**Hand-over note: motor-driven linear slide, sold without its motor**

I visited a specialist maker of machine parts that sells through dealers. Their buyers build small drilling stations, camera movers and pick-and-place machines. They want a compact linear slide module that dealers can stock in one version, about 300 a year. The buyer fits his own motor with hex keys, without opening the slide.

What it must do:
- Working stroke 120 mm, with a 20 kg payload, lying flat.
- Speed at least 220 mm/s.
- Thrust 720 N in either direction, acting as high as the load face.
- Motor (given): 200 W servo with a 60 mm square flange, 50 mm spigot, four M5 screws on a 70 mm circle and a 14 x 30 mm shaft. It gives 0.64 N m continuously, 1.9 N m at peak, and 3,000 rpm.

Limits, without motor:
- 390 mm long, 100 mm wide, 110 mm high.
- 5 kg.

How it lives:
- Chips and dust fall on it from above. The machine's own enclosure guards the sides and the operator.
- People lean a hand on it, say 50 N. That must not jam it.
- It must be regreased with the load and all covers in place.
- If the limit switches fail, it must survive running into its end at full speed, and a stall there at the motor's peak torque.
- Buyers add their own limit switches, and want to move them along the side.
- It bolts to a flat machine bed from below. A replacement must go back in the same place without realigning, and so must the load on top.

The maker has a general machine shop with lathes, mills, grinders, sheet-metal and welding equipment and some printers. Outside suppliers do castings, mouldings, extrusions, forgings, rubber, heat treatment and coatings, and dealers in motion parts and fasteners deliver from stock.

# The design

**What 720 N asks of a 200 W motor**

The motor is given, so the drive has to suit it. A belt on a 20-tooth, 3 mm pulley moves 60 mm a turn and needs 720 x 0.06 / 2π = 6.9 N m, which means a reducer. A trapezoidal screw of 5 mm lead at 35% efficiency needs 1.6 N m, far over the continuous 0.64. A ball screw at 90% needs 720 x 5 / (2π x 0.9) = 637 N mm.

The speed settles the lead. At 3,000 rpm, 4 mm gives only 200 mm/s, while 10 mm doubles the torque. I take 5 mm, which gives 250 mm/s.

Guides and bearings take about 30 N, so 720 N really needs 0.66 N m, and the continuous torque leaves 695 N. That shortfall stays with a stock screw, since the next finer stock lead, 4 mm, would miss the speed.

At 1.9 N m the screw can push 2π x 1.9 x 0.9 / 0.005 = 2,150 N, the stall load for everything in its path. On a 16 mm screw the weakest loaded section is the M12 x 1 thread at its end, with a 10.8 mm root, where that is 24 MPa.

**The motor goes in line**

A bracket for a 60 mm motor folded alongside an 88 mm body makes the slide 148 mm wide, against a limit of 100. In line it adds only length: plug head 2, far plate 11, base 245, motor plate with its pad 27 and adapter 63 make 348 mm.

**An aluminium channel around bought guides**

A steel body with ground tracks would be stiff, but needs hardening and profile grinding. This section, 1,570 mm² by 245 mm, weighs 1.04 kg in aluminium and 3.0 kg in steel, which would take the slide past 5 kg. I use a 6063-T6 extrusion with two bought 12 mm profile rails, 40 mm apart. The year's 300 bases need 74 m of it; milling from solid would make 71% of the bar into chips.

Underside and rail seats are milled. One rail bears on a 2 mm shoulder, and the other has 0.5 mm of room to be aligned to it.

Thrust at the load face acts 47 mm over the screw. That moment, 720 x 47 = 33.8 N m, is shared by blocks 54 mm apart: 313 N a block, plus 49 N of payload. Long blocks of this size are rated at over 3 kN.

A T-slot in each side takes M4 sliding nuts for the buyer's switches. Two M3 holes in the carriage take their dog. Six M5 threads and two 6 mm reamed holes, 200 mm apart, fix and locate the slide on its bed.

**A carriage that reaches round the cover**

Bellows would close the sides too. Folding 5:1, they need 30 mm at each end where I have 12.5, so the slide grows to 383 mm, and they wear. A fixed sheet sheds most falling chips with no moving part.

The carriage therefore splits in two. The saddle's wings rise outside the cover, and a 10 mm table bridges it. The cover clears the wings by 2.5 mm, the table by 2 and the saddle's deck by 1.5. Laid flat, 2 mm sheet would sag 6.6 mm under a 50 N hand, and reach the deck at about 65 N. Folded lips bring the sag to about 0.5 mm, and although they hang closer to the deck, it takes about 150 N in the middle to touch it.

The cover alone would leave a slit along each base wall, 3 mm wide and 7 mm close to the end plates. A chip guard, a strip of the same 2 mm sheet, lies on each wall and closes it. Its inner edge is 26.3 mm from the middle; the lips stand at 31 mm and the cover's narrower ends at 27, so it reaches in under them by 4.7 and 0.7 mm. It clears the saddle's web by 0.8 mm and the wings by 1.5. The guards are separate strips because the guide blocks, 67 mm across, must first pass between the walls.

Saddle and table are milled from 6061-T6; a casting would still need every seat machined. Two 4 mm pin holes and four M5 threads in the table take the load. The threads lie over the wings, so a long screw cannot reach the cover.

**One fixed end, one free end**

Two 7001 angular-contact bearings, back to back, hold the screw in the motor plate. A retainer clamps their outer rings and an M12 x 1 lock nut their inner rings, between two ground steel spacers. When the load is pushed away from the motor, the stall load pulls on the retainer's four M3 screws: 540 N each, or 107 MPa.

The far end runs in a 6900 bearing with 1 mm of axial room. Its seat is blind, with a 1.5 mm floor, so nothing turns in the open there.

Two plates and a nut are three centres on one line. The motor plate is dowelled closely and is the reference. The nut has 0.25 mm of float until its screws are tight. The far plate floats 0.2 mm on its dowels, and the nut centres it. Both plates are milled from 6061-T6. The motor plate's bearing seat is bored in one set-up with the adapter's register, and the far plate's is cut in one with its dowel sockets.

**Fitting the motor from outside**

The adapter is turned from square bar and slotted. A jaw coupling rated at 7.5 N m joins the shafts, and both its clamp screws lie under the 36 mm slot. Left open, the slot would let chips fall on the coupling, so a hatch of 2 mm sheet spans the flanges above it. The 2.5 mm key for the clamp screws also fits the hatch's two M3 screws. The adapter's M4 screws share the motor's 70 mm circle, so a 3 mm key reaches them through the motor's empty M5 threads.

**Grease with the load on**

One nipple, sunk in a wing, feeds a cross drilling, two drillings down and two brass tees that press on the oil holes of all four blocks. The nut has its own angled nipple. With the carriage at the far end, a straight nozzle meets it 26 mm in, through a plugged hole in the far plate.

**When the switches fail**

The pads leave 129 mm of travel, so 4.5 mm is spare beyond each end of the stroke. Each NBR pad has 391 mm² and stands 8 mm proud; a stall puts 2,150 / 391 = 5.5 MPa on it. An overrun at 250 mm/s brings about 2.4 J with the rotor, an estimate. A motor still driving adds 2,150 x 0.004 = 8.6 J while a pad gives 4 mm, so the peak force exceeds the stall load. A small bought buffer also stands high on the far plate.

**Bought parts and cables**

The screw is bought with its nut and with machined ends. Rails with blocks, bearings, lock nut, coupling, nipples, plug and fasteners are stock items. The slide carries no cables; motor and switch leads belong to the machine.

**Order of assembly and service**

1. Fit tees, dowels and blocks to the saddle in the open, on their rails, and lower it into the base. Screw down the shouldered rail, then the other, each time with the saddle run to both ends.
2. Fit the motor plate with its bearings. Pass the screw in from the far end and tighten the lock nut.
3. Tighten the nut's flange with the carriage at the motor end.
4. Fit the far bearing and plate, and tighten that plate with the carriage at its end.
5. Add coupling, adapter, hatch and plug. Slide the chip guards in from the sides, under the wings, and screw them down. Then add cover and table.

The table and cover lift off without disturbing any alignment. The far plate must be centred again whenever it has been off.

**Check against the brief**

The model that follows doesn't have the finer screw named below, which holds up its release only if the maker wants 720 N without pause.

- Stroke 120 mm: met, 129 between pads.
- Payload 20 kg: met with the load centred, about 360 N on the worst block with full thrust, against over 3 kN.
- Speed 220 mm/s: met, 250.
- Thrust 720 N: met for short pushes; missed by 25 N as a continuous load, at 695 N. Does the maker need it continuously? Then screw and nut must be made specially with 4.5 mm lead, at a higher price: 3,000 x 4.5 / 60 = 225 mm/s, and 750 x 4.5 / (2π x 0.9) = 597 N mm. The 90% and the 30 N of friction are assumed, so this torque must be measured, and the pads tested at the higher stall load, 2π x 1.9 x 0.9 / 0.0045 = 2,390 N.
- Motor face and fitting with hex keys: met, 50 mm recess, four M5 on 70 mm and 14 mm bore; only the hatch comes off.
- 390 x 100 x 110 mm: met, 348 x 88 x 99.
- 5 kg: met, 4.2 by estimate.
- Falling chips: met for those that fall straight down; for drifting dust it isn't shown. The cover lies over the screw and both rails, the guards reach in under it by 31 - 26.3 = 4.7 mm, and by 27 - 26.3 = 0.7 mm close to the end plates, and the hatch lies over the adapter's slot. Joints of 0.25 mm remain between guards and end plates. The sides stay open below the cover's lips and rely on the enclosure, as do the closing gaps at the carriage's ends.
- Hand load: met by calculation, 0.5 mm of sag, plus 50 x 31² x 262.5 / (4 x 26,000 x 196) = 0.6 of twist with the hand on an edge, against 1.5 of room.
- Regreasing: access met, though the guides' nipple is on one side only and the nut's is reached only from the far end. That all four blocks get grease must be tried.
- Overrun and stall: not shown. The pads' hardness must be set and the peak force worked out for pads, screw and retainer, with larger pads if these bottom; then to be tested on the pads.
- Movable switches: met, on the two sliding nuts fitted in one slot; more go in only with an end plate off.
- Replacement of slide and load without realigning: met for the same parts, by two 6 mm pins below and two 4 mm pins on top. For a new slide it isn't shown: the tolerances from bed holes to table pins must first be added up.
- Bolting from below: met, six M5 threads.
- One version, 300 a year: one version, as drawn; a supplier must be asked for 74 m of extrusion a year.

Three weak spots remain. Chips that settle on the guards are pushed along by the wings and can work in over the inner edge, so they must be sucked off from the side. A trial with chips and dust must show whether the wings need brushes, which aren't in the model yet. The grease drillings cross deep inside the saddle, beside 1.6 mm walls, and their burrs must be removed and inspected before anodising. The screw can also be driven backwards, so anyone who stands the slide upright needs a motor with a brake.

design.py (build123d, millimetres) builds the pieces and their assembly, and ends with product, the parts list, where each made piece names the folder of its shop programs. Its other words: bodies: what moves as one, the first standing still; joins: how the copies of a body hold; joints: a tree, each at 0 in the pose drawn; flexible: thin and springy; stops: copies that meet at the end of a range; couples: gears, screws, belts and cables; order: each copy with the way it comes from, and how far; show: about six seconds of the product at work; part_of: the larger machine; carries: the load of its use; yearly: how many are made in a year; spec: the ratings, loads, sizes and flows of such a product; aside: pushed off its place meanwhile; tools: tool points with their payload; unit: two parts of one bought reducer or screw. Part 1 of 2:

FILE: design.py
"""A covered ball-screw axis with 120 mm of working stroke, sold without its motor."""

import math

from build123d import *


# Body
WIDTH = 88
BASE_L, BASE_H = 245, 62.5
PLATE_H, FAR_T, MOTOR_T = 85, 11, 24
PLATE_LIFT = 0.5  # the plates clear the bed, so that the base alone bears on it
AXIS_Z = 52
EDGE, BREAK = 0.5, 0.3  # chamfers: on outer edges and the mouths of seats; on small steel pieces

# Fasteners
PITCH = {3: 0.5, 4: 0.7, 5: 0.8, 6: 1}
CLEAR = {3: 3.4, 4: 4.5, 5: 5.5}
CBORE_D, CBORE_H = 9, 6  # for M5 cap screws
SLOT_SCREW_L, LOCK_SCREW_L = 5, 4
DOWEL_D, DOWEL_L, DOWEL_IN = 4, 10, 6
DOWEL_DRILL, DOWEL_TIGHT, DOWEL_SLIP, DOWEL_SLOT = 3.8, 3.98, 4.04, 5  # the dowels of motor plate and table meet a hole and a slot
FAR_DOWEL_HOLE = 4.4  # the far plate floats on its dowels, so that the nut centres its bearing before it is tightened

# Base section
REBATE = 1.5
SLOT_Z, SLOT_GAP, SLOT_LIP = 17.5, 6.4, 2  # T-slot 6, for M4 sliding nuts
SLOT_ROOM, SLOT_DEPTH = 11, 6.5
WALL, SLOT_WALL, RIM_WALL = 5, 9.5, 10
SLOT_WALL_TOP, RIM_BOTTOM = 25, 51
LEDGE_Z, SEAT_Z, TROUGH_Z, TROUGH_W = 12, 10, 8.5, 24
DIE_R = 0.5
PLATE_SCREWS = [(side * y, z) for y, z in ((38.5, 56), (37, 6)) for side in (-1, 1)]
PLATE_DOWELS = [(side * 28, 6) for side in (-1, 1)]  # at both ends
MOUNT_PITCH, MOUNT_ROWS = 100, 60  # six blind M5 in the underside, whose bare threads also earth the frame
BED_DOWEL_D, BED_DOWEL_PITCH = 6, 200  # two 6 H7 holes, parallel to the rails' shoulder, locate the axis on its machine
SLOT_NUT_X, SLOT_NUT_L, SLOT_NUT_T = (27.5, 150), 15, 4

RAIL_L, RAIL_W, RAIL_H, RAIL_PITCH, RAIL_HOLES, RAIL_CBORE = 240, 12, 8, 25, 10, 4.5
RAIL_GAUGE, RAIL_ROOM = 40, 0.5  # room to align the far rail to the near one
RACE_Z, RACE_R = 5.5, 1.2
BLOCK_W, BLOCK_L, BLOCK_HOLES, BLOCK_SPAN, BLOCK_THREAD = 27, 32.4, 20, 54, 3.5
GUIDE_H, BLOCK_LIFT, CAP_T, SEAL_T = 13, 3, 5.5, 1
BLOCK_PLAY = 0.2  # round the rail, which only the end seals wipe
OIL_D, OIL_DROP = 2, 2.5  # the oil hole in each end of a block, under its top face

# Carriage
CARRIAGE_X, CARRIAGE_L, STROKE = 123.5, 100, 120
WING_BOTTOM, WING_TOP, TABLE_T = 66, 89, 10
TABLE_PITCH = (70, 76)
TABLE_CBORE_H = 5.5
FIXTURE_PITCH = 40  # four M5 for the load, over the wings, where no screw can reach the cover
DOG_Z, DOG_PITCH = 77.5, 10  # two M3 in the far end of the near wing take the dog for switches in the slot below
DECK_Z, CHANNEL_W = 76.5, 67
FOOT_W, FOOT_T, WEB_W, RIB_H = 66, 5, 51, 2
WELL_X, WELL_L, WELL_W, WELL_R, WELL_FLOOR = -25, 40, 39, 8.5, 6
NOTCH_W, NOTCH_H, NOTCH_DEPTH, NOTCH_R = 62, 41, 16.5, 6  # room for the nut's flange
ACCESS_D, SCREW_WAY_D = 6.5, 20
NUT_BORE = 28.5  # lets the nut find the screw's axis before its flange is tightened

# Greasing the guides: a nipple in the far wing feeds a cross drilling, two drillings down, and a tee between each pair of blocks
FEED_Z, FEED_SINK_D, FEED_SINK_H, FEED_L = 72.5, 10.5, 4, 58.5
TEE_D, TEE_H, TEE_BORE, TEE_SQUEEZE = 11, 4.5, 2.5, 0.1  # its flats press into the blocks' end seals, and set the blocks under their screws
TEE_SEAT, TEE_DRILL, TEE_TIGHT, TEE_SHANK_L = 8, 7.8, 0.04, 5  # the drillings down admit a cross-hole tool: both crossings are deburred and flushed before anodising

# Greasing the nut: with the carriage at the far end, a straight nozzle meets its angle nipple level through the far plate
ELBOW_AF, ELBOW_H, ELBOW_Z, ELBOW_REACH = 9, 12, 8, 9
GREASE_D, GREASE_WALL, GREASE_SINK_D = 10, 4, 14
PLUG_HEAD, PLUG_NECK, PLUG_T, PLUG_GAP, PLUG_BARB = 16, 12, 2, 1, 0.3  # a nail or blade goes into the gap under its rim

# Cover
COVER_W, COVER_T, COVER_R, LIP_H, LIP_SHORT = 62, 2, 2, 9, 5
COVER_SCREW_SPAN = 31
GUARD_W, GUARD_ROOM, GUARD_PITCH, GUARD_SCREW_Y = 16.2, 0.5, 150, 38  # strips of the cover's sheet on the walls of the base, which close the slits beside the cover

# Adapter; its motor face is that of a 60 mm servo: 50 H7 recess, four M5 on a 70 circle, 14 x 30 shaft
FLANGE, FLANGE_R, INNER_T, OUTER_T, ADAPTER_L = 60, 2, 7, 14, 63
BARREL_D, BARREL_R, ADAPTER_BORE = 42, 2, 35
RECESS_D, RECESS_H, MOTOR_PCD = 50, 6, 70
ADAPTER_DOWEL, ADAPTER_DOWEL_HOLE = (14, -24), 4.2  # clocks the adapter on its spigot
KEY_SLOT_W, KEY_SLOT_L = 10, 36  # over both clamp screws of the coupling
KEY_SLOT_BEVEL = 1.5  # depth of the cone that breaks its rim
HATCH_L, HATCH_W, HATCH_PITCH = 58, 42, 49  # of the cover's sheet, over the key slot, on the edges of both flanges
PAD, PAD_R, PAD_H = 58, 3, 3  # on the motor plate, behind the flange
REGISTER_D, REGISTER_H, SPIGOT_H, SPIGOT_PLAY = 46, 7, 2, 0.04

# Ball screw 16 x 5 with a DIN 69051 flanged nut
SCREW_D, LEAD, GROOVE_R, GROOVE_START, BALL_CIRCLE = 16, 5, 1.65, -4, 16.2
NUT_D, NUT_L, NUT_FLANGE_D, NUT_FLANGE_T, NUT_FLATS, NUT_PCD = 28, 42, 48, 10, 40, 38
NUT_HOLE_ANGLES, NIPPLE_ANGLE, NIPPLE_SEAT, NIPPLE_THREAD = (-45, 0, 45, 135, 180, 225), 202.5, 23.5, 6.5
WIPER_D, WIPER_T, WIPER_BEAD_D = 22, 3, 23
DEFLECTOR_D, DEFLECTOR_T, DEFLECTOR_Z = 8, 4, -8
JOURNAL_D, STUB_D, STUB_L, TAIL_D, TAIL_L = 12, 10, 12, 10, 8.5
TAIL_STEP_D, TAIL_STEP_L = 12.5, 1  # bears on the far bearing's inner ring alone
TAIL_KEY, TAIL_SOCKET = 4, 6  # a hexagon socket holds the screw against the lock nut

# Screw supports: two 7001 at the motor end, one 6900 at the far end, all sealed
BEARING_W, THRUST_D, THRUST_RING_D = 8, 28, 17.1
FAR_W, FAR_D, FAR_RING_D = 6, 22, 13.8
FAR_FLOAT, TAIL_ROOM_D = 1, 18  # the far seat is blind, and leaves the screw room to grow
SHOULDER_T, SHOULDER_D = 3, 23
RETAINER_D, RETAINER_T, RETAINER_PCD = REGISTER_D - 0.1, 4, 36
NOSE_D, RETAINER_NOSE = 27.6, 1.6  # the flange stays 0.6 off its floor, so that the narrowest matched pair of ISO 492 is clamped too
SINK_D, SINK_H = 6.72, 1.86  # ISO 10642 M3
SPACER_D, SPACER_BORE, SPACER_L = 17, 12.1, 6
LOCK_D, LOCK_FLATS, LOCK_L, LOCK_SCREW_Z, LOCK_PAD_T = 24, 22, 10, 6, 1.5
CLIP_GROOVE_D, CLIP_T = 9.6, 1  # DIN 471, 10 x 1

# Jaw coupling 30 x 35
COUPLING_D, COUPLING_L, HUB_L, MOTOR_SHAFT_D = 30, 35, 11, 14
JAW_ANGLE, JAW_GAP, CLAMP_OFFSET, CLAMP_SEAT, CLAMP_TILT = 30, 1, 10.5, 3.5, 30

# End stops
BUFFER_D, BUFFER_H, BUFFER_STUD, BUFFER_AT = 8, 8, 6, (39, 79)
STOP_L, STOP_W, STOP_Z, STOP_IN, STOP_TIGHT = 48, 8, 27.5, 4, 0.4

# Blind holes: depth of the thread or reamed seat, depth of the drill
PORT_DEPTH = (14, 17)
MOUNT_DEPTH = (8, 9.5)
COVER_DEPTH = (9.5, 12)
GUARD_DEPTH = (9, 10.5)
ADAPTER_DEPTH = (11, 14)
RETAINER_DEPTH = (7, 9)
BUFFER_DEPTH = (7, 8.5)
WING_DEPTH = (13, 16)
NUT_DEPTH = (11.3, 12.5)
DOG_DEPTH = (7, 8.5)
FEED_DEPTH = (NIPPLE_THREAD + 1.5, FEED_L)
DOWEL_DEPTH = (DOWEL_IN + 0.5, DOWEL_IN + 2)
SLIP_DEPTH = (DOWEL_L - DOWEL_IN + 1, DOWEL_L - DOWEL_IN + 2.5)

# Places that follow from the sizes
SADDLE_Z = SEAT_Z + GUIDE_H
SADDLE_H, DECK_H, WING_H, NUT_H, FEED_H, DOG_H = (z - SADDLE_Z for z in (WING_TOP, DECK_Z, WING_BOTTOM, AXIS_Z, FEED_Z, DOG_Z))
TEE_DEPTH = (TEE_SHANK_L + 1, FEED_H)
TEE_FLATS = BLOCK_SPAN - BLOCK_L - 2 * (CAP_T + SEAL_T - TEE_SQUEEZE)
SHOULDER_Y = (RAIL_GAUGE + RAIL_W) / 2
RIB_Y = (RAIL_GAUGE - BLOCK_W) / 2
NUT_SEAT = CARRIAGE_L / 2 - NOTCH_DEPTH
PAD_TOP = MOTOR_T + PAD_H
ADAPTER_X = BASE_L + PAD_TOP
BEARING_X = BASE_L + SHOULDER_T
THREAD_L = BEARING_X - SPACER_L
RETAINER_X = BEARING_X + 2 * BEARING_W + RETAINER_NOSE
LOCK_X = BEARING_X + 2 * BEARING_W + SPACER_L
STUB_X = LOCK_X + LOCK_L
COUPLING_X = STUB_X + STUB_L - HUB_L
KEY_SLOT_Z = (INNER_T + ADAPTER_L - OUTER_T) / 2
KEY_SLOT_RIM = math.sqrt(BARREL_D ** 2 - KEY_SLOT_W ** 2) / 2
COVER_L = FAR_T + BASE_L + MOTOR_T
COVER_FLAT = COVER_W - 2 * (COVER_R + COVER_T)  # beyond its lips the cover narrows to the flat between the bends
TRAVEL = (BUFFER_H + CARRIAGE_L / 2 - CARRIAGE_X, BASE_L - BUFFER_H - CARRIAGE_L / 2 - CARRIAGE_X)
DEGREES_A_MM = -360 / LEAD  # right-hand screw


def grid(x_pitch, y_pitch, nx=2, ny=2, centre=(0, 0)):
    return [(centre[0] + (i - (nx - 1) / 2) * x_pitch, centre[1] + (j - (ny - 1) / 2) * y_pitch) for i in range(nx) for j in range(ny)]


def circle(diameter, angles, centre=(0, 0)):
    return [(centre[0] + diameter / 2 * math.cos(math.radians(a)), centre[1] + diameter / 2 * math.sin(math.radians(a))) for a in angles]


RAIL_SCREWS = grid(RAIL_PITCH, RAIL_GAUGE, RAIL_HOLES, centre=(BASE_L / 2, 0))
MOUNT_HOLES = grid(MOUNT_PITCH, MOUNT_ROWS, 3, centre=(BASE_L / 2, 0))
BED_DOWELS = grid(BED_DOWEL_PITCH, 0, 2, 1, (BASE_L / 2, 0))
GUARD_SCREWS = grid(GUARD_PITCH, 2 * GUARD_SCREW_Y, centre=(BASE_L / 2, 0))  # clear of the carriage when it stands in the middle
HATCH_SCREWS = grid(HATCH_PITCH, 0, 2, 1)
BLOCKS = grid(BLOCK_SPAN, RAIL_GAUGE)
TEES = grid(0, RAIL_GAUGE, 1)
BLOCK_SCREWS = [spot for block in BLOCKS for spot in grid(BLOCK_HOLES, BLOCK_HOLES, centre=block)]
TABLE_SCREWS = grid(*TABLE_PITCH)
TABLE_DOWELS = grid(0, TABLE_PITCH[1], 1)
FIXTURE_SCREWS = grid(FIXTURE_PITCH, TABLE_PITCH[1])
DOG_SCREWS = grid(0, DOG_PITCH, 1, centre=((WIDTH + CHANNEL_W) / 4, DOG_H))
NUT_SCREWS = circle(NUT_PCD, NUT_HOLE_ANGLES)
GREASE_PORT, = circle(2 * (NIPPLE_SEAT + ELBOW_Z), [NIPPLE_ANGLE], (0, AXIS_Z))
RETAINER_SCREWS = circle(RETAINER_PCD, range(0, 360, 90))
MOTOR_SCREWS = circle(MOTOR_PCD, range(45, 360, 90))
ADAPTER_SCREWS = MOTOR_SCREWS  # in line, so that a straight 3 mm key reaches each through the 4.2 core of a motor hole
COVER_SCREWS = [(x, side * COVER_SCREW_SPAN / 2) for x in (-FAR_T / 2, BASE_L + MOTOR_T / 2) for side in (-1, 1)]
DEFLECTORS = [Rot(0, 0, 90 - 120 * k) * Pos(NUT_D / 2 - DEFLECTOR_T, 0, DEFLECTOR_Z - 4 * LEAD / 3 * k) * Rot(0, 90, 0) for k in range(3)]
WIPERS = [Pos(0, 0, z) for z in (NUT_FLANGE_T - WIPER_T, NUT_FLANGE_T - NUT_L)]
NIPPLE = Rot(0, 0, NIPPLE_ANGLE) * Pos(NIPPLE_SEAT, 0, NUT_FLANGE_T / 2) * Rot(0, 90, 0)
CLAMP = Pos(CLAMP_OFFSET, CLAMP_SEAT, HUB_L / 2) * Rot(-90, 0, 0)
ON_END = (Align.CENTER, Align.CENTER, Align.MIN)
HANGING = (Align.CENTER, Align.CENTER, Align.MAX)


def spots(plane, points):
    return [plane.location * Pos(*point) for point in points]


def blind_hole(size, drill, depths):
    """The room of a blind hole below z = 0: thread or seat at full size, then the drill with its 118 degree point."""
    full, deep = depths
    with BuildPart() as room:
        with BuildSketch(Plane.XZ):
            Polygon((0, 0), (0, -deep - drill / 2 * math.tan(math.radians(31))), (drill / 2, -deep), (drill / 2, 0), align=None)
            Rectangle(size / 2, full, align=(Align.MIN, Align.MAX))
        revolve(axis=Axis.Z)
    return room.part


def tapped_hole(size, depths):
    return blind_hole(size, size - PITCH[size], depths)


def reamed_hole(size, depths):
    return blind_hole(size, DOWEL_DRILL, depths)


def dowel_sockets(hole, slot):
    """The room for a pair of dowels above z = 0: a hole that locates, and a slot toward it that takes up their pitch."""
    with BuildPart() as room:
        with Locations(Pos(*hole) * Rot(180, 0, 0)):
            add(reamed_hole(DOWEL_SLIP, SLIP_DEPTH))
        with BuildSketch():
            with Locations(slot):
                SlotOverall(DOWEL_SLOT, DOWEL_SLIP, rotation=90 * (hole[0] == slot[0]))
        extrude(amount=SLIP_DEPTH[0])
    return room.part


def slot_bevel(length, width, depth):
    """The room of a 45 degree chamfer on a slot's mouth at z = 0; the slot runs on toward +z."""
    with BuildPart() as room:
        with BuildSketch():
            SlotOverall(length + 2 * depth, width + 2 * depth)
        extrude(amount=depth, taper=45)
    return room.part


def rims(part, diameter, *heights):
    """The round edges of that diameter at those heights."""
    return [e for e in part.edges().filter_by(GeomType.CIRCLE) if abs(2 * e.radius - diameter) < 1e-3 and any(abs(e.arc_center.Z - z) < 1e-3 for z in heights)]


def base_section(stock=0):
    """Corners (y, z) of the extrusion; stock is left under the foot, on the rail seats and on their shoulders."""
    w = WIDTH / 2
    mouth, room = SLOT_GAP / 2, SLOT_ROOM / 2

    def half(shoulder):
        return [
            (w, -stock), (w, SLOT_Z - mouth), (w - SLOT_LIP, SLOT_Z - mouth), (w - SLOT_LIP, SLOT_Z - room),
            (w - SLOT_DEPTH, SLOT_Z - room), (w - SLOT_DEPTH, SLOT_Z + room), (w - SLOT_LIP, SLOT_Z + room),
            (w - SLOT_LIP, SLOT_Z + mouth), (w, SLOT_Z + mouth),
            (w, BASE_H - REBATE), (w - REBATE, BASE_H - REBATE), (w - REBATE, BASE_H), (w - RIM_WALL, BASE_H),
            (w - RIM_WALL, RIM_BOTTOM), (w - WALL, RIM_BOTTOM - RIM_WALL + WALL),
            (w - WALL, SLOT_WALL_TOP + SLOT_WALL - WALL), (w - SLOT_WALL, SLOT_WALL_TOP), (w - SLOT_WALL, LEDGE_Z),
            (shoulder - stock, LEDGE_Z), (shoulder - stock, SEAT_Z + stock), (TROUGH_W / 2, SEAT_Z + stock), (TROUGH_W / 2, TROUGH_Z),
        ]

    return half(SHOULDER_Y + RAIL_ROOM) + [(-y, z) for y, z in reversed(half(SHOULDER_Y))]


def as_extruded(y, z):
    """True for a corner of the section that keeps the die's radius; the others are milled."""
    return z > 1 and (z > LEDGE_Z or abs(y) >= WIDTH / 2 - SLOT_WALL or z == TROUGH_Z)


def make_base():
    with BuildPart() as base:
        with BuildSketch(Plane.YZ) as section:
            Polygon(*base_section(), align=None)
            fillet([v for v in section.vertices() if as_extruded(round(v.X, 3), round(v.Y, 3))], DIE_R)
        extrude(amount=BASE_L)
        with Locations(*RAIL_SCREWS):
            Cylinder(3 / 2, SEAT_Z, align=ON_END, mode=Mode.SUBTRACT)
        with Locations(*[Pos(x, y) * Rot(180, 0, 0) for x, y in MOUNT_HOLES]):
            add(tapped_hole(5, MOUNT_DEPTH), mode=Mode.SUBTRACT)
        for end in (Plane.YZ.offset(BASE_L), Plane(origin=(0, 0, 0), x_dir=(0, -1, 0), z_dir=(-1, 0, 0))):
            with Locations(*spots(end, PLATE_SCREWS)):
                add(tapped_hole(5, PORT_DEPTH), mode=Mode.SUBTRACT)
            with Locations(*spots(end, PLATE_DOWELS)):
                add(blind_hole(DOWEL_TIGHT, DOWEL_TIGHT, (DOWEL_DEPTH[0], DOWEL_DEPTH[0])), mode=Mode.SUBTRACT)
        with Locations(*BED_DOWELS):
            Cylinder(BED_DOWEL_D / 2, TROUGH_Z, align=ON_END, mode=Mode.SUBTRACT)
        chamfer(rims(base, BED_DOWEL_D, 0), EDGE)
        with Locations(*[(x, y, BASE_H) for x, y in GUARD_SCREWS]):
            add(tapped_hole(3, GUARD_DEPTH), mode=Mode.SUBTRACT)
    return base.part


def end_plate(thickness):
    """What both end plates share. The inner face lies on z = 0, and y = 0 is the underside of the base."""
    with BuildPart() as plate:
        with Locations((0, PLATE_LIFT)):
            Box(WIDTH, PLATE_H - PLATE_LIFT, thickness, align=(Align.CENTER, Align.MIN, Align.MIN))
        chamfer(plate.edges().group_by(Axis.Z)[0] + plate.edges().group_by(Axis.Z)[-1], EDGE)
        with Locations(*spots(Plane.XY.offset(thickness), PLATE_SCREWS)):
            CounterBoreHole(CLEAR[5] / 2, CBORE_D / 2, CBORE_H)
        with BuildSketch():
            with Locations((0, STOP_Z)):
                SlotOverall(STOP_L, STOP_W)
        extrude(amount=STOP_IN, mode=Mode.SUBTRACT)
        with Locations((0, STOP_Z)):
            add(slot_bevel(STOP_L, STOP_W, EDGE), mode=Mode.SUBTRACT)
        with Locations(*[Pos(side * COVER_SCREW_SPAN / 2, PLATE_H, thickness / 2) * Rot(-90, 0, 0) for side in (-1, 1)]):
            add(tapped_hole(4, COVER_DEPTH), mode=Mode.SUBTRACT)
    return plate.part


def make_motor_plate():
    with BuildPart() as plate:
        add(end_plate(MOTOR_T))
        add(dowel_sockets(*PLATE_DOWELS), mode=Mode.SUBTRACT)
        with BuildSketch(Plane.XY.offset(MOTOR_T)):
            with Locations((0, AXIS_Z)):
                RectangleRounded(PAD, PAD, PAD_R)
        extrude(amount=PAD_H)
        with Locations((0, AXIS_Z, PAD_TOP)):
            Hole(REGISTER_D / 2, REGISTER_H)
            Hole(THRUST_D / 2, PAD_TOP - SHOULDER_T)  # 28 H7, for the 7001 pair
            Hole(SHOULDER_D / 2)
        chamfer(rims(plate, REGISTER_D, PAD_TOP) + rims(plate, THRUST_D, PAD_TOP - REGISTER_H), EDGE)
        with Locations(*[(x, AXIS_Z + y, PAD_TOP) for x, y in ADAPTER_SCREWS]):
            add(tapped_hole(4, ADAPTER_DEPTH), mode=Mode.SUBTRACT)
        with Locations((ADAPTER_DOWEL[0], AXIS_Z + ADAPTER_DOWEL[1], PAD_TOP)):
            add(reamed_hole(DOWEL_TIGHT, DOWEL_DEPTH), mode=Mode.SUBTRACT)
        with Locations(*[(x, AXIS_Z + y, PAD_TOP - REGISTER_H) for x, y in RETAINER_SCREWS]):
            add(tapped_hole(3, RETAINER_DEPTH), mode=Mode.SUBTRACT)
    return plate.part


def make_far_plate():
    """Faces the other way, so its x runs to the near side."""
    with BuildPart() as plate:
        add(end_plate(FAR_T))
        with Locations(*[Pos(x, y) * Rot(180, 0, 0) for x, y in PLATE_DOWELS]):
            add(blind_hole(FAR_DOWEL_HOLE, FAR_DOWEL_HOLE, (SLIP_DEPTH[0], SLIP_DEPTH[0])), mode=Mode.SUBTRACT)
        with Locations((0, AXIS_Z)):
            Cylinder(FAR_D / 2, FAR_W + FAR_FLOAT, align=ON_END, mode=Mode.SUBTRACT)  # 22 H7, in which the 6900 floats
            Cylinder(TAIL_ROOM_D / 2, TAIL_L + FAR_FLOAT, align=ON_END, mode=Mode.SUBTRACT)
        chamfer(rims(plate, FAR_D, 0), EDGE)
        with Locations(Pos(-BUFFER_AT[0], BUFFER_AT[1]) * Rot(180, 0, 0)):
            add(tapped_hole(3, BUFFER_DEPTH), mode=Mode.SUBTRACT)
        with Locations(Pos(*GREASE_PORT) * Rot(180, 0, 0)):
            CounterBoreHole(GREASE_D / 2, GREASE_SINK_D / 2, FAR_T - GREASE_WALL)
        chamfer(rims(plate, GREASE_D, FAR_T), BREAK)
    return plate.part


def make_cover():
    with BuildPart() as cover:
        with BuildSketch(Plane.YZ.offset(LIP_SHORT)) as section:
            with Locations((0, COVER_T)):
                Rectangle(COVER_W, LIP_H, align=(Align.CENTER, Align.MAX))
            fillet(section.vertices().group_by(Axis.Y)[-1], COVER_R + COVER_T)
            Rectangle(COVER_W - 2 * COVER_T, LIP_H, align=(Align.CENTER, Align.MAX), mode=Mode.SUBTRACT)
            fillet(section.vertices().filter_by_position(Axis.Y, -0.1, 0.1), COVER_R)
        extrude(amount=BASE_L - 2 * LIP_SHORT)
        with Locations((-FAR_T, 0, 0)):
            Box(COVER_L, COVER_FLAT, COVER_T, align=(Align.MIN, Align.CENTER, Align.MIN))
        with Locations(*COVER_SCREWS):
            Hole(CLEAR[4] / 2)
    return cover.part


def make_guard():
    """Lies with z = 0 on the wall at +y; the middle of the base is x = 0, y = 0."""
    with BuildPart() as guard:
        with Locations((0, WIDTH / 2 - REBATE, 0)):
            Box(BASE_L - GUARD_ROOM, GUARD_W, COVER_T, align=(Align.CENTER, Align.MAX, Align.MIN))
        with Locations(*spots(Plane.XY.offset(COVER_T), grid(GUARD_PITCH, 0, 2, 1, (0, GUARD_SCREW_Y)))):
            CounterSinkHole(CLEAR[3] / 2, SINK_D / 2, counter_sink_angle=90)
    return guard.part


def make_hatch():
    with BuildPart() as hatch:
        Box(HATCH_L, HATCH_W, COVER_T, align=ON_END)
        with Locations(*HATCH_SCREWS):
            Hole(CLEAR[3] / 2)
    return hatch.part


def make_saddle():
    """The nut's flange lies at its +x end, which faces the far plate; its +y is the near side."""
    half = [(FOOT_W / 2, 0), (FOOT_W / 2, FOOT_T), (WEB_W / 2, FOOT_T), (WEB_W / 2, WING_H), (WIDTH / 2, WING_H),
            (WIDTH / 2, SADDLE_H), (CHANNEL_W / 2, SADDLE_H), (CHANNEL_W / 2, DECK_H)]
    rib = [(RAIL_ROOM - RIB_Y, 0), (RAIL_ROOM - RIB_Y, -RIB_H), (RIB_Y, -RIB_H), (RIB_Y, 0)]  # bears on the near blocks
    seat = Plane(origin=(NUT_SEAT, 0, NUT_H), x_dir=(0, 1, 0), z_dir=(1, 0, 0))
    with BuildPart() as saddle:
        with BuildSketch(Plane.YZ):
            Polygon(*rib, *half, *[(-y, z) for y, z in reversed(half)], align=None)
        extrude(amount=CARRIAGE_L / 2, both=True)
        chamfer([e for e in saddle.edges().group_by(Axis.Z)[-1] if abs(abs(e.center().Y) - CHANNEL_W / 2) > 1], EDGE)
        rib_edges, seat_edges = saddle.edges().filter_by(Axis.X).group_by(Axis.Z)[:2]
        chamfer(rib_edges + [e for e in seat_edges if abs(e.center().Y) > RAIL_GAUGE / 2], EDGE)
        with BuildSketch(Plane.XY.offset(WELL_FLOOR)):
            with Locations((WELL_X, 0)):
                RectangleRounded(WELL_L, WELL_W, WELL_R)
        extrude(amount=SADDLE_H, mode=Mode.SUBTRACT)
        with BuildSketch(seat):
            RectangleRounded(NOTCH_W, NOTCH_H, NOTCH_R)
        extrude(amount=NOTCH_DEPTH, mode=Mode.SUBTRACT)
        with Locations(seat):
            Hole(SCREW_WAY_D / 2)
            Cylinder(NUT_BORE / 2, NUT_SEAT - WELL_X, align=HANGING, mode=Mode.SUBTRACT)
            Cone(NUT_BORE / 2 - EDGE, NUT_BORE / 2 + EDGE, 2 * EDGE, align=HANGING, mode=Mode.SUBTRACT)
        with Locations(*spots(seat, NUT_SCREWS)):
            add(tapped_hole(5, NUT_DEPTH), mode=Mode.SUBTRACT)
        with Locations(*spots(Plane.XY.offset(DECK_H), BLOCK_SCREWS)):
            CounterBoreHole(CLEAR[3] / 2, ACCESS_D / 2, DECK_H - FOOT_T)
        with Locations(*spots(Plane.XY.offset(SADDLE_H), TABLE_SCREWS)):
            add(tapped_hole(5, WING_DEPTH), mode=Mode.SUBTRACT)
        with Locations(*spots(Plane.XY.offset(SADDLE_H), TABLE_DOWELS)):
            add(reamed_hole(DOWEL_TIGHT, DOWEL_DEPTH), mode=Mode.SUBTRACT)
        with Locations(*spots(Plane.YZ.offset(CARRIAGE_L / 2), DOG_SCREWS)):
            add(tapped_hole(3, DOG_DEPTH), mode=Mode.SUBTRACT)
        with Locations(*[Pos(x, y) * Rot(180, 0, 0) for x, y in TEES]):
            add(blind_hole(TEE_SEAT, TEE_DRILL, TEE_DEPTH), mode=Mode.SUBTRACT)
        with Locations(Pos(0, FEED_SINK_H - WIDTH / 2, FEED_H) * Rot(90, 0, 0)):
            Cylinder(FEED_SINK_D / 2, FEED_SINK_H, align=ON_END, mode=Mode.SUBTRACT)
            add(tapped_hole(6, FEED_DEPTH), mode=Mode.SUBTRACT)
    return saddle.part


def make_tee():
    """Its shank is pressed into the saddle up to z = 0, with the flats across the rail."""
    shank = TEE_SEAT + TEE_TIGHT
    with BuildPart() as tee:
        with BuildSketch():
            Circle(TEE_D / 2)
            Rectangle(TEE_FLATS, TEE_D + 2, mode=Mode.INTERSECT)
        extrude(amount=-TEE_H)
        chamfer(tee.edges().filter_by(Axis.Y).group_by(Axis.Z)[0], EDGE)
        Cylinder(shank / 2, TEE_SHANK_L, align=ON_END)
        chamfer(rims(tee, shank, TEE_SHANK_L), BREAK)
        with Locations((0, 0, TEE_SHANK_L)):
            add(blind_hole(TEE_BORE, TEE_BORE, (TEE_SHANK_L, TEE_SHANK_L + OIL_DROP)), mode=Mode.SUBTRACT)
        with Locations(Pos(0, 0, -OIL_DROP) * Rot(0, 90, 0)):
            Hole(OIL_D / 2)
    return tee.part


def make_table():
    """Bridges the cover. Its dowel holes are reamed through: their upper 5 mm take the two 4 mm pins of the load"""
    with BuildPart() as table:
        Box(CARRIAGE_L, WIDTH, TABLE_T, align=ON_END)
        chamfer(table.edges().group_by(Axis.Z)[0] + table.edges().group_by(Axis.Z)[-1], EDGE)
        with Locations(*spots(Plane.XY.offset(TABLE_T), TABLE_SCREWS)):
            CounterBoreHole(CLEAR[5] / 2, CBORE_D / 2, TABLE_CBORE_H)
        with Locations(*FIXTURE_SCREWS):
            Hole(5 / 2)
        add(dowel_sockets(*TABLE_DOWELS), mode=Mode.SUBTRACT)
        with Locations(*TABLE_DOWELS):
            Hole(DOWEL_SLIP / 2)
    return table.part


def make_adapter():
    with BuildPart() as adapter:
        for start, thickness in ((0, INNER_T), (ADAPTER_L - OUTER_T, OUTER_T)):
            with BuildSketch(Plane.XY.offset(start)):
                RectangleRounded(FLANGE, FLANGE, FLANGE_R)
            extrude(amount=thickness)
        chamfer([e for face in adapter.faces().filter_by(Plane.XY) for e in face.edges()], EDGE)
        Cylinder(BARREL_D / 2, ADAPTER_L, align=ON_END)
        fillet(rims(adapter, BARREL_D, INNER_T, ADAPTER_L - OUTER_T), BARREL_R)
        Cylinder((REGISTER_D - SPIGOT_PLAY) / 2, SPIGOT_H, align=HANGING)
        with Locations((0, 0, ADAPTER_L)):
            CounterBoreHole(ADAPTER_BORE / 2, RECESS_D / 2, RECESS_H)
        chamfer(rims(adapter, RECESS_D, ADAPTER_L) + rims(adapter, ADAPTER_BORE, ADAPTER_L - RECESS_H, -SPIGOT_H)
                + rims(adapter, REGISTER_D - SPIGOT_PLAY, -SPIGOT_H), EDGE)
        with Locations(*ADAPTER_SCREWS):
            Cylinder(CLEAR[4] / 2, INNER_T, align=ON_END, mode=Mode.SUBTRACT)
        with Locations(*spots(Plane.XY.offset(ADAPTER_L), MOTOR_SCREWS)):
            Hole(5 / 2, OUTER_T)
        with Locations(ADAPTER_DOWEL):
            Cylinder(ADAPTER_DOWEL_HOLE / 2, SLIP_DEPTH[0], align=ON_END, mode=Mode.SUBTRACT)
        with BuildSketch(Plane.ZX):
            with Locations((KEY_SLOT_Z, 0)):
                SlotOverall(KEY_SLOT_L, KEY_SLOT_W)
        extrude(amount=FLANGE / 2, mode=Mode.SUBTRACT)
        with Locations(Plane(origin=(0, KEY_SLOT_RIM - BREAK + KEY_SLOT_BEVEL, KEY_SLOT_Z), x_dir=(0, 0, 1), z_dir=(0, -1, 0))):
            add(slot_bevel(KEY_SLOT_L, KEY_SLOT_W, KEY_SLOT_BEVEL), mode=Mode.SUBTRACT)
        with Locations(*[Pos(0, FLANGE / 2, KEY_SLOT_Z + x) * Rot(-90, 0, 0) for x, _ in HATCH_SCREWS]):
            add(tapped_hole(3, BUFFER_DEPTH), mode=Mode.SUBTRACT)
    return adapter.part


def make_retainer():
    with BuildPart() as retainer:
        Cylinder(RETAINER_D / 2, RETAINER_T, align=ON_END)
        Cylinder(NOSE_D / 2, RETAINER_NOSE, align=HANGING)
        Hole(SHOULDER_D / 2)
        chamfer(rims(retainer, RETAINER_D, 0, RETAINER_T) + rims(retainer, NOSE_D, -RETAINER_NOSE), BREAK)
        with Locations(*spots(Plane.XY.offset(RETAINER_T), RETAINER_SCREWS)):
            CounterSinkHole(CLEAR[3] / 2, SINK_D / 2, counter_sink_angle=90)
    return retainer.part


def ring(outside, bore, length, edge=0):
    with BuildPart() as part:
        Cylinder(outside / 2, length, align=ON_END)
        Hole(bore / 2)
        if edge:
            chamfer(part.edges().filter_by(GeomType.CIRCLE), edge)
    return part.part


def make_spacer():
    return ring(SPACER_D, SPACER_BORE, SPACER_L, BREAK)


def make_stop_pad():
    with BuildPart() as pad:
        with BuildSketch(Plane.XY.offset(-STOP_IN)):
            SlotOverall(STOP_L + STOP_TIGHT, STOP_W + STOP_TIGHT)
        extrude(amount=STOP_IN + BUFFER_H)
    return pad.part


# Bought parts, to their catalogue sizes


def make_ball_screw():
    with BuildPart() as turn:
        with BuildLine():
            Helix(LEAD, LEAD, BALL_CIRCLE / 2)
        with BuildSketch(Plane.XZ):
            with Locations((BALL_CIRCLE / 2, 0)):
                Circle(GROOVE_R)
        sweep(is_frenet=True)
    with BuildPart() as screw:
        with Locations((0, 0, TAIL_STEP_L)):
            Cylinder(SCREW_D / 2, THREAD_L - TAIL_STEP_L, align=ON_END, rotation=(0, 0, 90))
        with Locations(*[(0, 0, GROOVE_START + LEAD * k) for k in range(int(THREAD_L / LEAD) + 2)]):
            add(turn.part, mode=Mode.SUBTRACT)
        with Locations((0, 0, THREAD_L)):
            Cylinder(JOURNAL_D / 2, STUB_X - THREAD_L, align=ON_END)
        with Locations((0, 0, STUB_X)):
            Cylinder(STUB_D / 2, STUB_L, align=ON_END)
        Cylinder(TAIL_STEP_D / 2, TAIL_STEP_L, align=ON_END)
        Cylinder(TAIL_D / 2, TAIL_L, align=HANGING)
        chamfer(rims(screw, TAIL_D, -TAIL_L) + rims(screw, JOURNAL_D, STUB_X) + rims(screw, STUB_D, STUB_X + STUB_L), EDGE)
        with Locations((0, 0, -FAR_W - CLIP_T - 0.1)):
            add(ring(TAIL_D + 1, CLIP_GROOVE_D, CLIP_T + 0.1), mode=Mode.SUBTRACT)
        with BuildSketch(Plane.XY.offset(-TAIL_L)):
            RegularPolygon(TAIL_KEY / 2, 6, major_radius=False)
        extrude(amount=TAIL_SOCKET, mode=Mode.SUBTRACT)
    return screw.part


def make_wiper():
    with BuildPart() as wiper:
        Cylinder(WIPER_D / 2, WIPER_T, align=ON_END)
        with Locations((0, 0, WIPER_T / 2)):
            Cylinder(WIPER_BEAD_D / 2, WIPER_T / 3)
        Hole((SCREW_D + 0.1) / 2)
    return wiper.part


def make_ball_nut():
    with BuildPart() as nut:
        with BuildSketch():
            Circle(NUT_FLANGE_D / 2)
            Rectangle(NUT_FLANGE_D + 2, NUT_FLATS, mode=Mode.INTERSECT)
            with Locations(*NUT_SCREWS):
                Circle(CLEAR[5] / 2, mode=Mode.SUBTRACT)
        extrude(amount=NUT_FLANGE_T)
        Cylinder((NUT_D - SPIGOT_PLAY) / 2, NUT_L - NUT_FLANGE_T, align=HANGING)
        chamfer(rims(nut, NUT_D - SPIGOT_PLAY, NUT_FLANGE_T - NUT_L), EDGE)
        Hole(BALL_CIRCLE / 2)
        with Locations(*WIPERS):
            add(make_wiper(), mode=Mode.SUBTRACT)
        with Locations(*DEFLECTORS):
            Cylinder(DEFLECTOR_D / 2, DEFLECTOR_T + 1, align=ON_END, mode=Mode.SUBTRACT)
        with Locations(NIPPLE):
            Box(NUT_FLANGE_T, 2 * ELBOW_AF, 2, align=ON_END, mode=Mode.SUBTRACT)
            Cylinder(6 / 2, 7, align=HANGING, mode=Mode.SUBTRACT)
            Cylinder(1, NIPPLE_SEAT, align=HANGING, mode=Mode.SUBTRACT)
    return nut.part


def make_deflector():
    with BuildPart() as deflector:
        Cylinder(DEFLECTOR_D / 2, DEFLECTOR_T - 0.8, align=ON_END)
    return deflector.part


def make_nipple():
    with BuildPart() as nipple:
        with BuildSketch(Plane.XZ):
            Polygon((1, -NIPPLE_THREAD), (3, -NIPPLE_THREAD), (3, 3), (2.5, 3), (1, 1.5), align=None)
        revolve(axis=Axis.Z)
        with BuildSketch():
            RegularPolygon(7 / 2, 6, major_radius=False)
            Circle(2.8, mode=Mode.SUBTRACT)
        extrude(amount=3)
    return nipple.part


def make_angle_nipple():
    """Its taper thread lets the funnel, at -x, be aimed."""
    with BuildPart() as nipple:
        with BuildSketch():
            RegularPolygon(ELBOW_AF / 2, 6, major_radius=False, rotation=30)
        extrude(amount=ELBOW_H)
        Cylinder(6 / 2, NIPPLE_THREAD, align=HANGING)
        with Locations(Pos(-ELBOW_REACH, 0, ELBOW_Z) * Rot(0, -90, 0)):
            Cylinder(6 / 2, ELBOW_REACH, align=HANGING)
            Cone(1, 2.5, 1.5, align=HANGING, mode=Mode.SUBTRACT)
            Cylinder(1, ELBOW_REACH, align=HANGING, mode=Mode.SUBTRACT)
        with Locations((0, 0, ELBOW_Z + 1.5)):
            Cylinder(1.2, ELBOW_H + NIPPLE_THREAD, align=HANGING, mode=Mode.SUBTRACT)
    return nipple.part


def rail_section(play=0):
    with BuildSketch(Plane.YZ) as section:
        with Locations((0, -play)):
            Rectangle(RAIL_W + 2 * play, RAIL_H + 2 * play, align=(Align.CENTER, Align.MIN))
        chamfer(section.vertices(), 0.4)
        with Locations((-RAIL_W / 2, RACE_Z), (RAIL_W / 2, RACE_Z)):
            Circle(RACE_R - min(play, 0.02), mode=Mode.SUBTRACT)
    return section.sketch


def make_rail():
    with BuildPart() as rail:
        extrude(rail_section(), amount=RAIL_L / 2, both=True)
        with Locations(*spots(Plane.XY.offset(RAIL_H), grid(RAIL_PITCH, 0, RAIL_HOLES, 1))):
            CounterBoreHole(3.5 / 2, 6 / 2, RAIL_CBORE)
    return rail.part


def rider(length, inset, play=BLOCK_PLAY):
    """A slice of a guide block astride its rail, whose underside is z = 0."""
    with BuildPart() as part:
        with Locations((0, 0, BLOCK_LIFT)):
            Box(length, BLOCK_W - 2 * inset, GUIDE_H - BLOCK_LIFT - inset, align=ON_END)
        chamfer(part.edges().filter_by(Axis.X), 0.3)
        extrude(rail_section(play), amount=length, both=True, mode=Mode.SUBTRACT)
    return part.part


def block_end(length, inset, play):
    """An end cap or its seal, with the oil hole."""
    with BuildPart() as part:
        add(rider(length, inset, play))
        with Locations(Pos(0, 0, GUIDE_H - OIL_DROP) * Rot(0, 90, 0)):
            Hole(OIL_D / 2)
    return part.part


def make_cap():
    with BuildPart() as cap:
        add(block_end(CAP_T, 0.3, BLOCK_PLAY))
        with Locations((0, 0, RACE_Z - RACE_R)):
            Box(OIL_D, RAIL_W + 2 * OIL_D, GUIDE_H - OIL_DROP - RACE_Z + RACE_R, align=ON_END, mode=Mode.SUBTRACT)
    return cap.part


def make_block():
    with BuildPart() as block:
        add(rider(BLOCK_L, 0))
        with Locations(*spots(Plane.XY.offset(GUIDE_H), grid(BLOCK_HOLES, BLOCK_HOLES))):
            Hole(3 / 2, BLOCK_THREAD + 0.5)
    return block.part


def make_lock_nut():
    with BuildPart() as nut:
        with BuildSketch(Plane.XY.offset(2)):
            Circle(LOCK_D / 2)
            Rectangle(LOCK_FLATS, LOCK_D + 2, mode=Mode.INTERSECT)
        extrude(amount=LOCK_L - 2)
        Cylinder(SPACER_D / 2, 2, align=ON_END)
        Hole(JOURNAL_D / 2)
        with Locations(Pos(0, 0, LOCK_SCREW_Z) * Rot(-90, 0, 0)):
            Cylinder(4 / 2, LOCK_D, align=ON_END, mode=Mode.SUBTRACT)
    return nut.part


def make_lock_pad():
    with BuildPart() as pad:
        Cylinder(3.2 / 2, LOCK_PAD_T, align=ON_END)
    return pad.part


def make_circlip():
    with BuildPart() as clip:
        with BuildSketch():
            with Locations((0, -0.4)):
                Circle(6.2)
            with Locations((-1.9, 6), (1.9, 6)):
                Circle(1.6)
                Circle(0.75, mode=Mode.SUBTRACT)
            Circle(CLIP_GROOVE_D / 2, mode=Mode.SUBTRACT)
            Rectangle(1, 9, align=(Align.CENTER, Align.MIN), mode=Mode.SUBTRACT)
        extrude(amount=CLIP_T)
    return clip.part


def claws(bore, angles):
    """Sectors of the coupling, each JAW_ANGLE wide."""
    with BuildSketch() as sectors:
        for angle in angles:
            Polygon((0, 0), *circle(2 * COUPLING_D, (angle - JAW_ANGLE / 2, angle + JAW_ANGLE / 2)), align=None)
        Circle(COUPLING_D / 2, mode=Mode.INTERSECT)
        Circle(bore / 2, mode=Mode.SUBTRACT)
    return sectors.sketch


def make_hub(bore):
    with BuildPart() as hub:
        Cylinder(COUPLING_D / 2, HUB_L, align=ON_END)
        extrude(claws(MOTOR_SHAFT_D + 1, range(JAW_ANGLE, 360, 120)), amount=COUPLING_L - HUB_L - JAW_GAP)
        Hole(bore / 2)
        Box(COUPLING_D, 1, HUB_L, align=(Align.MIN, Align.CENTER, Align.MIN), mode=Mode.SUBTRACT)
        with Locations(CLAMP):
            Cylinder(6 / 2, COUPLING_D, align=ON_END, mode=Mode.SUBTRACT)
            Cylinder(CLEAR[3] / 2, CLAMP_SEAT, align=HANGING, mode=Mode.SUBTRACT)
            Cylinder(3 / 2, COUPLING_D, align=HANGING, mode=Mode.SUBTRACT)
    return hub.part


def make_spider():
    length = COUPLING_L - 2 * (HUB_L + JAW_GAP)
    with BuildPart() as spider:
        add(ring(MOTOR_SHAFT_D + 0.6, 8, length))
        extrude(claws(MOTOR_SHAFT_D - 1, range(JAW_ANGLE, 360, 60)), amount=length)
    return spider.part


def make_buffer():
    with BuildPart() as buffer:
        Cylinder(BUFFER_D / 2, BUFFER_H, align=ON_END)
        fillet(rims(buffer, BUFFER_D, BUFFER_H), 1)
        Cylinder(3 / 2, BUFFER_STUD, align=HANGING)
    return buffer.part


def make_slot_nut():
    with BuildPart() as nut:
        Box(SLOT_NUT_L, SLOT_ROOM - 1, SLOT_NUT_T, align=HANGING)
        chamfer(nut.edges().filter_by(Axis.X), 0.6)
        Hole(4 / 2)
    return nut.part


def make_plug():
    r, grip = GREASE_D / 2, GREASE_WALL
    with BuildPart() as plug:
        with BuildSketch(Plane.XZ):
            Polygon((0, PLUG_T), (0, 0), (r - 1, 0), (r - 1, -grip - 2), (r - PLUG_BARB, -grip - 2), (r + PLUG_BARB, -grip - PLUG_BARB), (r, -grip),
                    (r, 0), (PLUG_NECK / 2, 0), (PLUG_NECK / 2, PLUG_GAP), (PLUG_HEAD / 2, PLUG_GAP), (PLUG_HEAD / 2, PLUG_T), align=None)
        revolve(axis=Axis.Z)
    return plug.part


def make_dowel():
    with BuildPart() as dowel:
        Cylinder(DOWEL_D / 2, DOWEL_L, align=ON_END)
        chamfer(dowel.edges().filter_by(GeomType.CIRCLE), 0.4)
    return dowel.part


def screw(size, length, head, key, socket):
    """A socket screw from the outline of its head, as (radius, z) from the shank upward."""
    tip = 0.12 * size
    with BuildPart() as part:
        with BuildSketch(Plane.XZ):
            Polygon((0, -length), (size / 2 - tip, -length), (size / 2, tip - length), *head, (0, head[-1][1]), align=None)
        revolve(axis=Axis.Z)
        with BuildSketch(Plane.XY.offset(head[-1][1])):
            RegularPolygon(key / 2, 6, major_radius=False)
        extrude(amount=-socket, mode=Mode.SUBTRACT)
    return part.part


def cap_screw(size, length):
    radius, key = {3: (2.75, 2.5), 4: (3.5, 3), 5: (4.25, 4)}[size]
    return screw(size, length, [(size / 2, 0), (radius, 0), (radius, 0.9 * size), (radius - 0.08 * size, size)], key, 0.55 * size)


def button_screw(length):
    return screw(4, length, [(2, 0), (3.8, 0), (3.8, 0.33), (3.45, 0.88), (2.6, 1.7), (1.55, 2.2)], 2.5, 1.3)


def sunk_screw(length):
    return screw(3, length, [(1.5, -SINK_H), (SINK_D / 2, 0)], 2, 1.3)


def set_screw(length):
    return screw(4, length, [(2, 0)], 2, 0.39 * length)


def motorward(x, y=0, z=AXIS_Z):
    """A place whose z points along the slide to the motor, with its y up."""
    return Pos(x, y, z) * Plane.YZ.location


def farward(x, y=0, z=AXIS_Z):
    return motorward(x, y, z) * Rot(0, 180, 0)

if __name__ == "__main__":
    m3x8, m3x10, m4x16 = cap_screw(3, 8), cap_screw(3, 10), cap_screw(4, 16)
    m5x16, m5x20, m5x30 = cap_screw(5, 16), cap_screw(5, 20), cap_screw(5, 30)
    m4_button, m3_sunk, slot_screw = button_screw(10), sunk_screw(10), set_screw(SLOT_SCREW_L)
    rail, block, cap, seal = make_rail(), make_block(), make_cap(), block_end(SEAL_T, 0.5, 0)
    dowel, stop_pad, spacer, slot_nut = make_dowel(), make_stop_pad(), make_spacer(), make_slot_nut()
    wiper, deflector, tee, guard = make_wiper(), make_deflector(), make_tee(), make_guard()
    thrust_outer, thrust_inner = ring(THRUST_D, THRUST_RING_D + 0.4, BEARING_W, 0.3), ring(THRUST_RING_D, JOURNAL_D, BEARING_W)
    far_outer, far_inner = ring(FAR_D, FAR_RING_D + 0.4, FAR_W, 0.3), ring(FAR_RING_D, TAIL_D, FAR_W)

    carriage = Pos(CARRIAGE_X, 0, 0)
    nut_seat = farward(CARRIAGE_X - NUT_SEAT)
    retainer_seat = motorward(RETAINER_X)
    lock_hole = motorward(LOCK_X + LOCK_SCREW_Z) * Rot(-90, 0, 0)
    hatch_seat = Pos(ADAPTER_X + KEY_SLOT_Z, 0, AXIS_Z + FLANGE / 2)
    screw_hub = motorward(COUPLING_X) * Rot(0, 0, CLAMP_TILT)
    motor_hub = farward(COUPLING_X + COUPLING_L) * Rot(0, 0, CLAMP_TILT)
    slots = [Pos(x, SLOT_LIP - WIDTH / 2, SLOT_Z) * Rot(90, 0, 0) for x in SLOT_NUT_X]

    assembly = Compound(children=[
        Pos(0, 0, 0) * make_base(),  # Base-1
        motorward(BASE_L, 0, 0) * make_motor_plate(),  # Motor plate-1
        farward(0, 0, 0) * make_far_plate(),  # Far plate-1
        Pos(0, 0, PLATE_H) * make_cover(),  # Cover-1
        motorward(ADAPTER_X) * make_adapter(),  # Adapter-1
        retainer_seat * make_retainer(),  # Retainer-1
        *[motorward(BASE_L - DOWEL_IN, y, z) * dowel for y, z in PLATE_DOWELS],  # Dowel
        *[farward(DOWEL_IN, y, z) * dowel for y, z in PLATE_DOWELS],  # Dowel
        motorward(ADAPTER_X - DOWEL_IN) * Pos(*ADAPTER_DOWEL) * dowel,  # Dowel-5
        *[motorward(BASE_L + MOTOR_T - CBORE_H, y, z) * m5x30 for y, z in PLATE_SCREWS],  # Motor plate screw
        *[farward(CBORE_H - FAR_T, y, z) * m5x16 for y, z in PLATE_SCREWS],  # Far plate screw
        *[Pos(x, y, PLATE_H + COVER_T) * m4_button for x, y in COVER_SCREWS],  # Cover screw
        *[Pos(BASE_L / 2, 0, BASE_H) * Rot(0, 0, turn) * guard for turn in (180, 0)],  # Chip guard
        *[Pos(x, y, BASE_H + COVER_T) * m3_sunk for x, y in GUARD_SCREWS],  # Guard screw
        hatch_seat * make_hatch(),  # Hatch-1
        *[hatch_seat * Pos(x, y, COVER_T) * m3x8 for x, y in HATCH_SCREWS],  # Hatch screw
        *[motorward(ADAPTER_X + INNER_T) * Pos(x, y) * m4x16 for x, y in ADAPTER_SCREWS],  # Adapter screw
        *[retainer_seat * Pos(x, y, RETAINER_T) * m3_sunk for x, y in RETAINER_SCREWS],  # Retainer screw
        *[Pos(BASE_L / 2, side * RAIL_GAUGE / 2, SEAT_Z) * rail for side in (-1, 1)],  # Rail
        *[Pos(x, y, SEAT_Z + RAIL_H - RAIL_CBORE) * m3x10 for x, y in RAIL_SCREWS],  # Rail screw
        motorward(0, *BUFFER_AT) * make_buffer(),  # Buffer-1
        *[face * stop_pad for face in (motorward(0, 0, STOP_Z), farward(BASE_L, 0, STOP_Z))],  # Stop pad
        *[slot * slot_nut for slot in slots],  # Slot nut
        *[slot * Pos(0, 0, SLOT_LIP - SLOT_DEPTH + SLOT_SCREW_L) * slot_screw for slot in slots],  # Slot screw
        farward(-FAR_T, 0, 0) * Pos(*GREASE_PORT) * make_plug(),  # Grease plug-1
        *[motorward(BEARING_X + k * BEARING_W) * thrust_outer for k in range(2)],  # Thrust bearing outer ring
        farward(0) * far_outer,  # Far bearing outer ring-1

        motorward(0) * make_ball_screw(),  # Ball screw-1
        *[motorward(BEARING_X + k * BEARING_W) * thrust_inner for k in range(2)],  # Thrust bearing inner ring
        farward(0) * far_inner,  # Far bearing inner ring-1
        farward(-FAR_W) * make_circlip(),  # Circlip-1
        *[motorward(x) * spacer for x in (THREAD_L, LOCK_X - SPACER_L)],  # Spacer
        motorward(LOCK_X) * make_lock_nut(),  # Lock nut-1
        lock_hole * Pos(0, 0, JOURNAL_D / 2) * make_lock_pad(),  # Lock pad-1
        lock_hole * Pos(0, 0, JOURNAL_D / 2 + LOCK_PAD_T + LOCK_SCREW_L) * set_screw(LOCK_SCREW_L),  # Lock screw-1
        screw_hub * make_hub(STUB_D),  # Screw hub-1
        motorward(COUPLING_X + HUB_L + JAW_GAP) * make_spider(),  # Spider-1
        motor_hub * make_hub(MOTOR_SHAFT_D),  # Motor hub-1
        *[hub * CLAMP * m3x10 for hub in (screw_hub, motor_hub)],  # Clamp screw

        carriage * Pos(0, 0, SADDLE_Z) * Rot(0, 0, 180) * make_saddle(),  # Saddle-1
        carriage * Pos(0, 0, WING_TOP) * make_table(),  # Table-1
        *[carriage * Pos(x, y, WING_TOP - DOWEL_IN) * dowel for x, y in TABLE_DOWELS],  # Dowel
        *[carriage * Pos(x, y, WING_TOP + TABLE_T - TABLE_CBORE_H) * m5x16 for x, y in TABLE_SCREWS],  # Table screw
        *[carriage * Pos(x, y, SEAT_Z) * block for x, y in BLOCKS],  # Guide block
        *[carriage * Pos(x + end * (BLOCK_L + CAP_T) / 2, y, SEAT_Z) * cap for x, y in BLOCKS for end in (-1, 1)],  # Block cap
        *[carriage * Pos(x + end * (BLOCK_L / 2 + CAP_T + SEAL_T / 2), y, SEAT_Z) * seal for x, y in BLOCKS for end in (-1, 1)],  # Block seal
        *[carriage * Pos(x, y, SADDLE_Z + FOOT_T) * m3x8 for x, y in BLOCK_SCREWS],  # Block screw
        *[carriage * Pos(x, y, SADDLE_Z) * tee for x, y in TEES],  # Grease tee
        carriage * Pos(0, WIDTH / 2 - FEED_SINK_H, FEED_Z) * Rot(-90, 0, 0) * make_nipple(),  # Grease nipple-1
        nut_seat * make_ball_nut(),  # Ball nut-1
        *[nut_seat * place * wiper for place in WIPERS],  # Nut wiper
        *[nut_seat * place * deflector for place in DEFLECTORS],  # Ball deflector
        nut_seat * NIPPLE * make_angle_nipple(),  # Angle nipple-1
        *[nut_seat * Pos(x, y, NUT_FLANGE_T) * m5x20 for x, y in NUT_SCREWS],  # Nut screw
    ])


def copies(piece, *numbers):
    """copies("Pin", 3) names Pin-1 to Pin-3; copies("Pin", 2, 3) names Pin-2 and Pin-3."""
    first, last = (1, *numbers)[-2:]
    return [f"{piece}-{n}" for n in range(first, last + 1)]


def thread(size, start, end, male=False, pitch=None):
    return {"male": male, "d": size, "pitch": pitch or PITCH[size], "from": list(start), "to": list(end)}


def along(place, start, end):
    return [tuple((place * Pos(0, 0, z)).position) for z in (start, end)]


UP, DOWN, NEAR, FAR, MOTOR_END, FAR_END = [0, 0, 1], [0, 0, -1], [0, -1, 0], [0, 1, 0], [1, 0, 0], [-1, 0, 0]
THRUST_N = 720
BLACK, PLATED = "black anodised", "zinc steel"
BALL_SCREW = f"rolled ball screw SFU1605-3 x {TAIL_L + STUB_X + STUB_L:g} with flanged nut, ends machined"
GUIDE = "linear guide MGN12, rail 240 with two MGN12H blocks"
THRUST = "angular-contact ball bearing 7001 AC 2RS, 12 x 28 x 8, back to back"
FAR_BEARING = "sealed deep-groove ball bearing 6900 2RS, 10 x 22 x 6"
COUPLING = "clamping jaw coupling 30 x 35, bores 10 and 14, 7.5 N m"
LOCK_NUT = "bearing lock nut M12 x 1 with brass pad"
CLAMP_THREAD = [thread(3, *along(CLAMP, -CLAMP_SEAT - 0.5, -CLAMP_SEAT - 9))]
RIDERS = copies("Guide block", 4) + copies("Block cap", 8) + copies("Block seal", 8)
SADDLE_PARTS = ["Saddle-1", *RIDERS, *copies("Block screw", 16), *copies("Grease tee", 2), *copies("Dowel", 6, 7), "Grease nipple-1"]
NUT_PARTS = ["Ball nut-1", *copies("Nut wiper", 2), *copies("Ball deflector", 3)]
SADDLE_WITH_NUT = [*SADDLE_PARTS, *NUT_PARTS, "Angle nipple-1", *copies("Nut screw", 6)]


def guide(side):
    """A rail with its two blocks."""
    return [f"Rail-{side}"] + [name for n in (side, side + 2) for name in (f"Guide block-{n}", *copies("Block cap", 2 * n - 1, 2 * n), *copies("Block seal", 2 * n - 1, 2 * n))]


def bearing(name, n):
    return [f"{name} bearing outer ring-{n}", f"{name} bearing inner ring-{n}"]


def put(names, way, travel):
    return {"put": names, "from": way, "travel": travel}


def screw_down(side, half):
    """Five screws of a rail, in its far (0) or motor (1) half, with the saddle run to the other end."""
    end = (BASE_L + (1 - 2 * half) * (RAIL_L - CARRIAGE_L)) / 2
    screws = copies("Rail screw", half * RAIL_HOLES + side, (half + 1) * RAIL_HOLES)[::2]
    return {**put(screws, UP, 70), "aside": {name: [end - CARRIAGE_X, 0, 0] for name in SADDLE_PARTS}}


def feed_to(x, seconds):
    """Turns the screw until the middle of the carriage stands at x."""
    return {"move": {"screw": DEGREES_A_MM * (x - CARRIAGE_X)}, "seconds": seconds}


product = {
    "name": "Ball-screw linear axis, 120 mm stroke",
    "yearly": 300,
    "pieces": {
        "Base": {"folder": "base", "material": "aluminium 6063-T6", "finish": BLACK},
        "Motor plate": {"folder": "motor_plate", "material": "aluminium 6061-T6", "finish": BLACK},
        "Far plate": {"folder": "far_plate", "material": "aluminium 6061-T6", "finish": BLACK},
        "Cover": {"folder": "cover", "material": "aluminium 5052-H32", "finish": BLACK},
        "Chip guard": {"folder": "chip_guard", "material": "aluminium 5052-H32", "finish": BLACK},
        "Hatch": {"folder": "hatch", "material": "aluminium 5052-H32", "finish": BLACK},
        "Saddle": {"folder": "saddle", "material": "aluminium 6061-T6", "finish": BLACK},
        "Table": {"folder": "table", "material": "aluminium 6061-T6", "finish": BLACK},
        "Adapter": {"folder": "adapter", "material": "aluminium 6061-T6", "finish": "aluminium"},
        "Retainer": {"folder": "retainer", "material": "steel C45", "finish": "blackened steel"},
        "Spacer": {"folder": "spacer", "material": "steel C45", "finish": "blackened steel"},
        "Grease tee": {"folder": "grease_tee", "material": "brass C360", "finish": "brass"},
        "Stop pad": {"folder": "stop_pad", "material": "rubber NBR", "finish": "black rubber"},
        "Ball screw": {"bought": BALL_SCREW, "material": "steel", "finish": "steel", "grams": 370,
                       "threads": [thread(JOURNAL_D, (0, 0, LOCK_X - 2), (0, 0, STUB_X), True, 1)]},
        "Ball nut": {"bought": BALL_SCREW, "material": "steel", "finish": "steel", "grams": 180, "threads": [thread(6, *along(NIPPLE, 0, -7))]},
        "Nut wiper": {"bought": BALL_SCREW, "material": "acetal (POM)", "finish": "white plastic", "grams": 0.8},
        "Ball deflector": {"bought": BALL_SCREW, "material": "acetal (POM)", "finish": "red plastic", "grams": 0.2},
        "Grease nipple": {"bought": "funnel grease nipple DIN 3405 A M6", "material": "steel", "finish": PLATED, "grams": 2,
                          "threads": [thread(6, (0, 0, 0), (0, 0, -NIPPLE_THREAD), True)]},
        "Angle nipple": {"bought": "funnel grease nipple DIN 3405 C M6, 90 degrees", "material": "steel", "finish": PLATED, "grams": 7,
                         "threads": [thread(6, (0, 0, 0), (0, 0, -NIPPLE_THREAD), True)]},
        "Rail": {"bought": GUIDE, "material": "steel", "finish": "steel", "grams": 156},
        "Guide block": {"bought": GUIDE, "material": "steel", "finish": "steel", "grams": 50,
                        "threads": [thread(3, (x, y, GUIDE_H), (x, y, GUIDE_H - BLOCK_THREAD)) for x, y in grid(BLOCK_HOLES, BLOCK_HOLES)]},
        "Block cap": {"bought": GUIDE, "material": "acetal (POM)", "finish": "green plastic", "grams": 1.5},
        "Block seal": {"bought": GUIDE, "material": "rubber NBR", "finish": "red rubber", "grams": 0.3},
        "Thrust bearing outer ring": {"bought": THRUST, "material": "steel", "finish": "steel", "grams": 15},
        "Thrust bearing inner ring": {"bought": THRUST, "material": "steel", "finish": "steel", "grams": 7},
        "Far bearing outer ring": {"bought": FAR_BEARING, "material": "steel", "finish": "steel", "grams": 6.5},
        "Far bearing inner ring": {"bought": FAR_BEARING, "material": "steel", "finish": "steel", "grams": 3},
        "Circlip": {"bought": "circlip DIN 471 10 x 1", "material": "spring steel", "finish": "blackened steel", "grams": 0.4, "flexible": True},
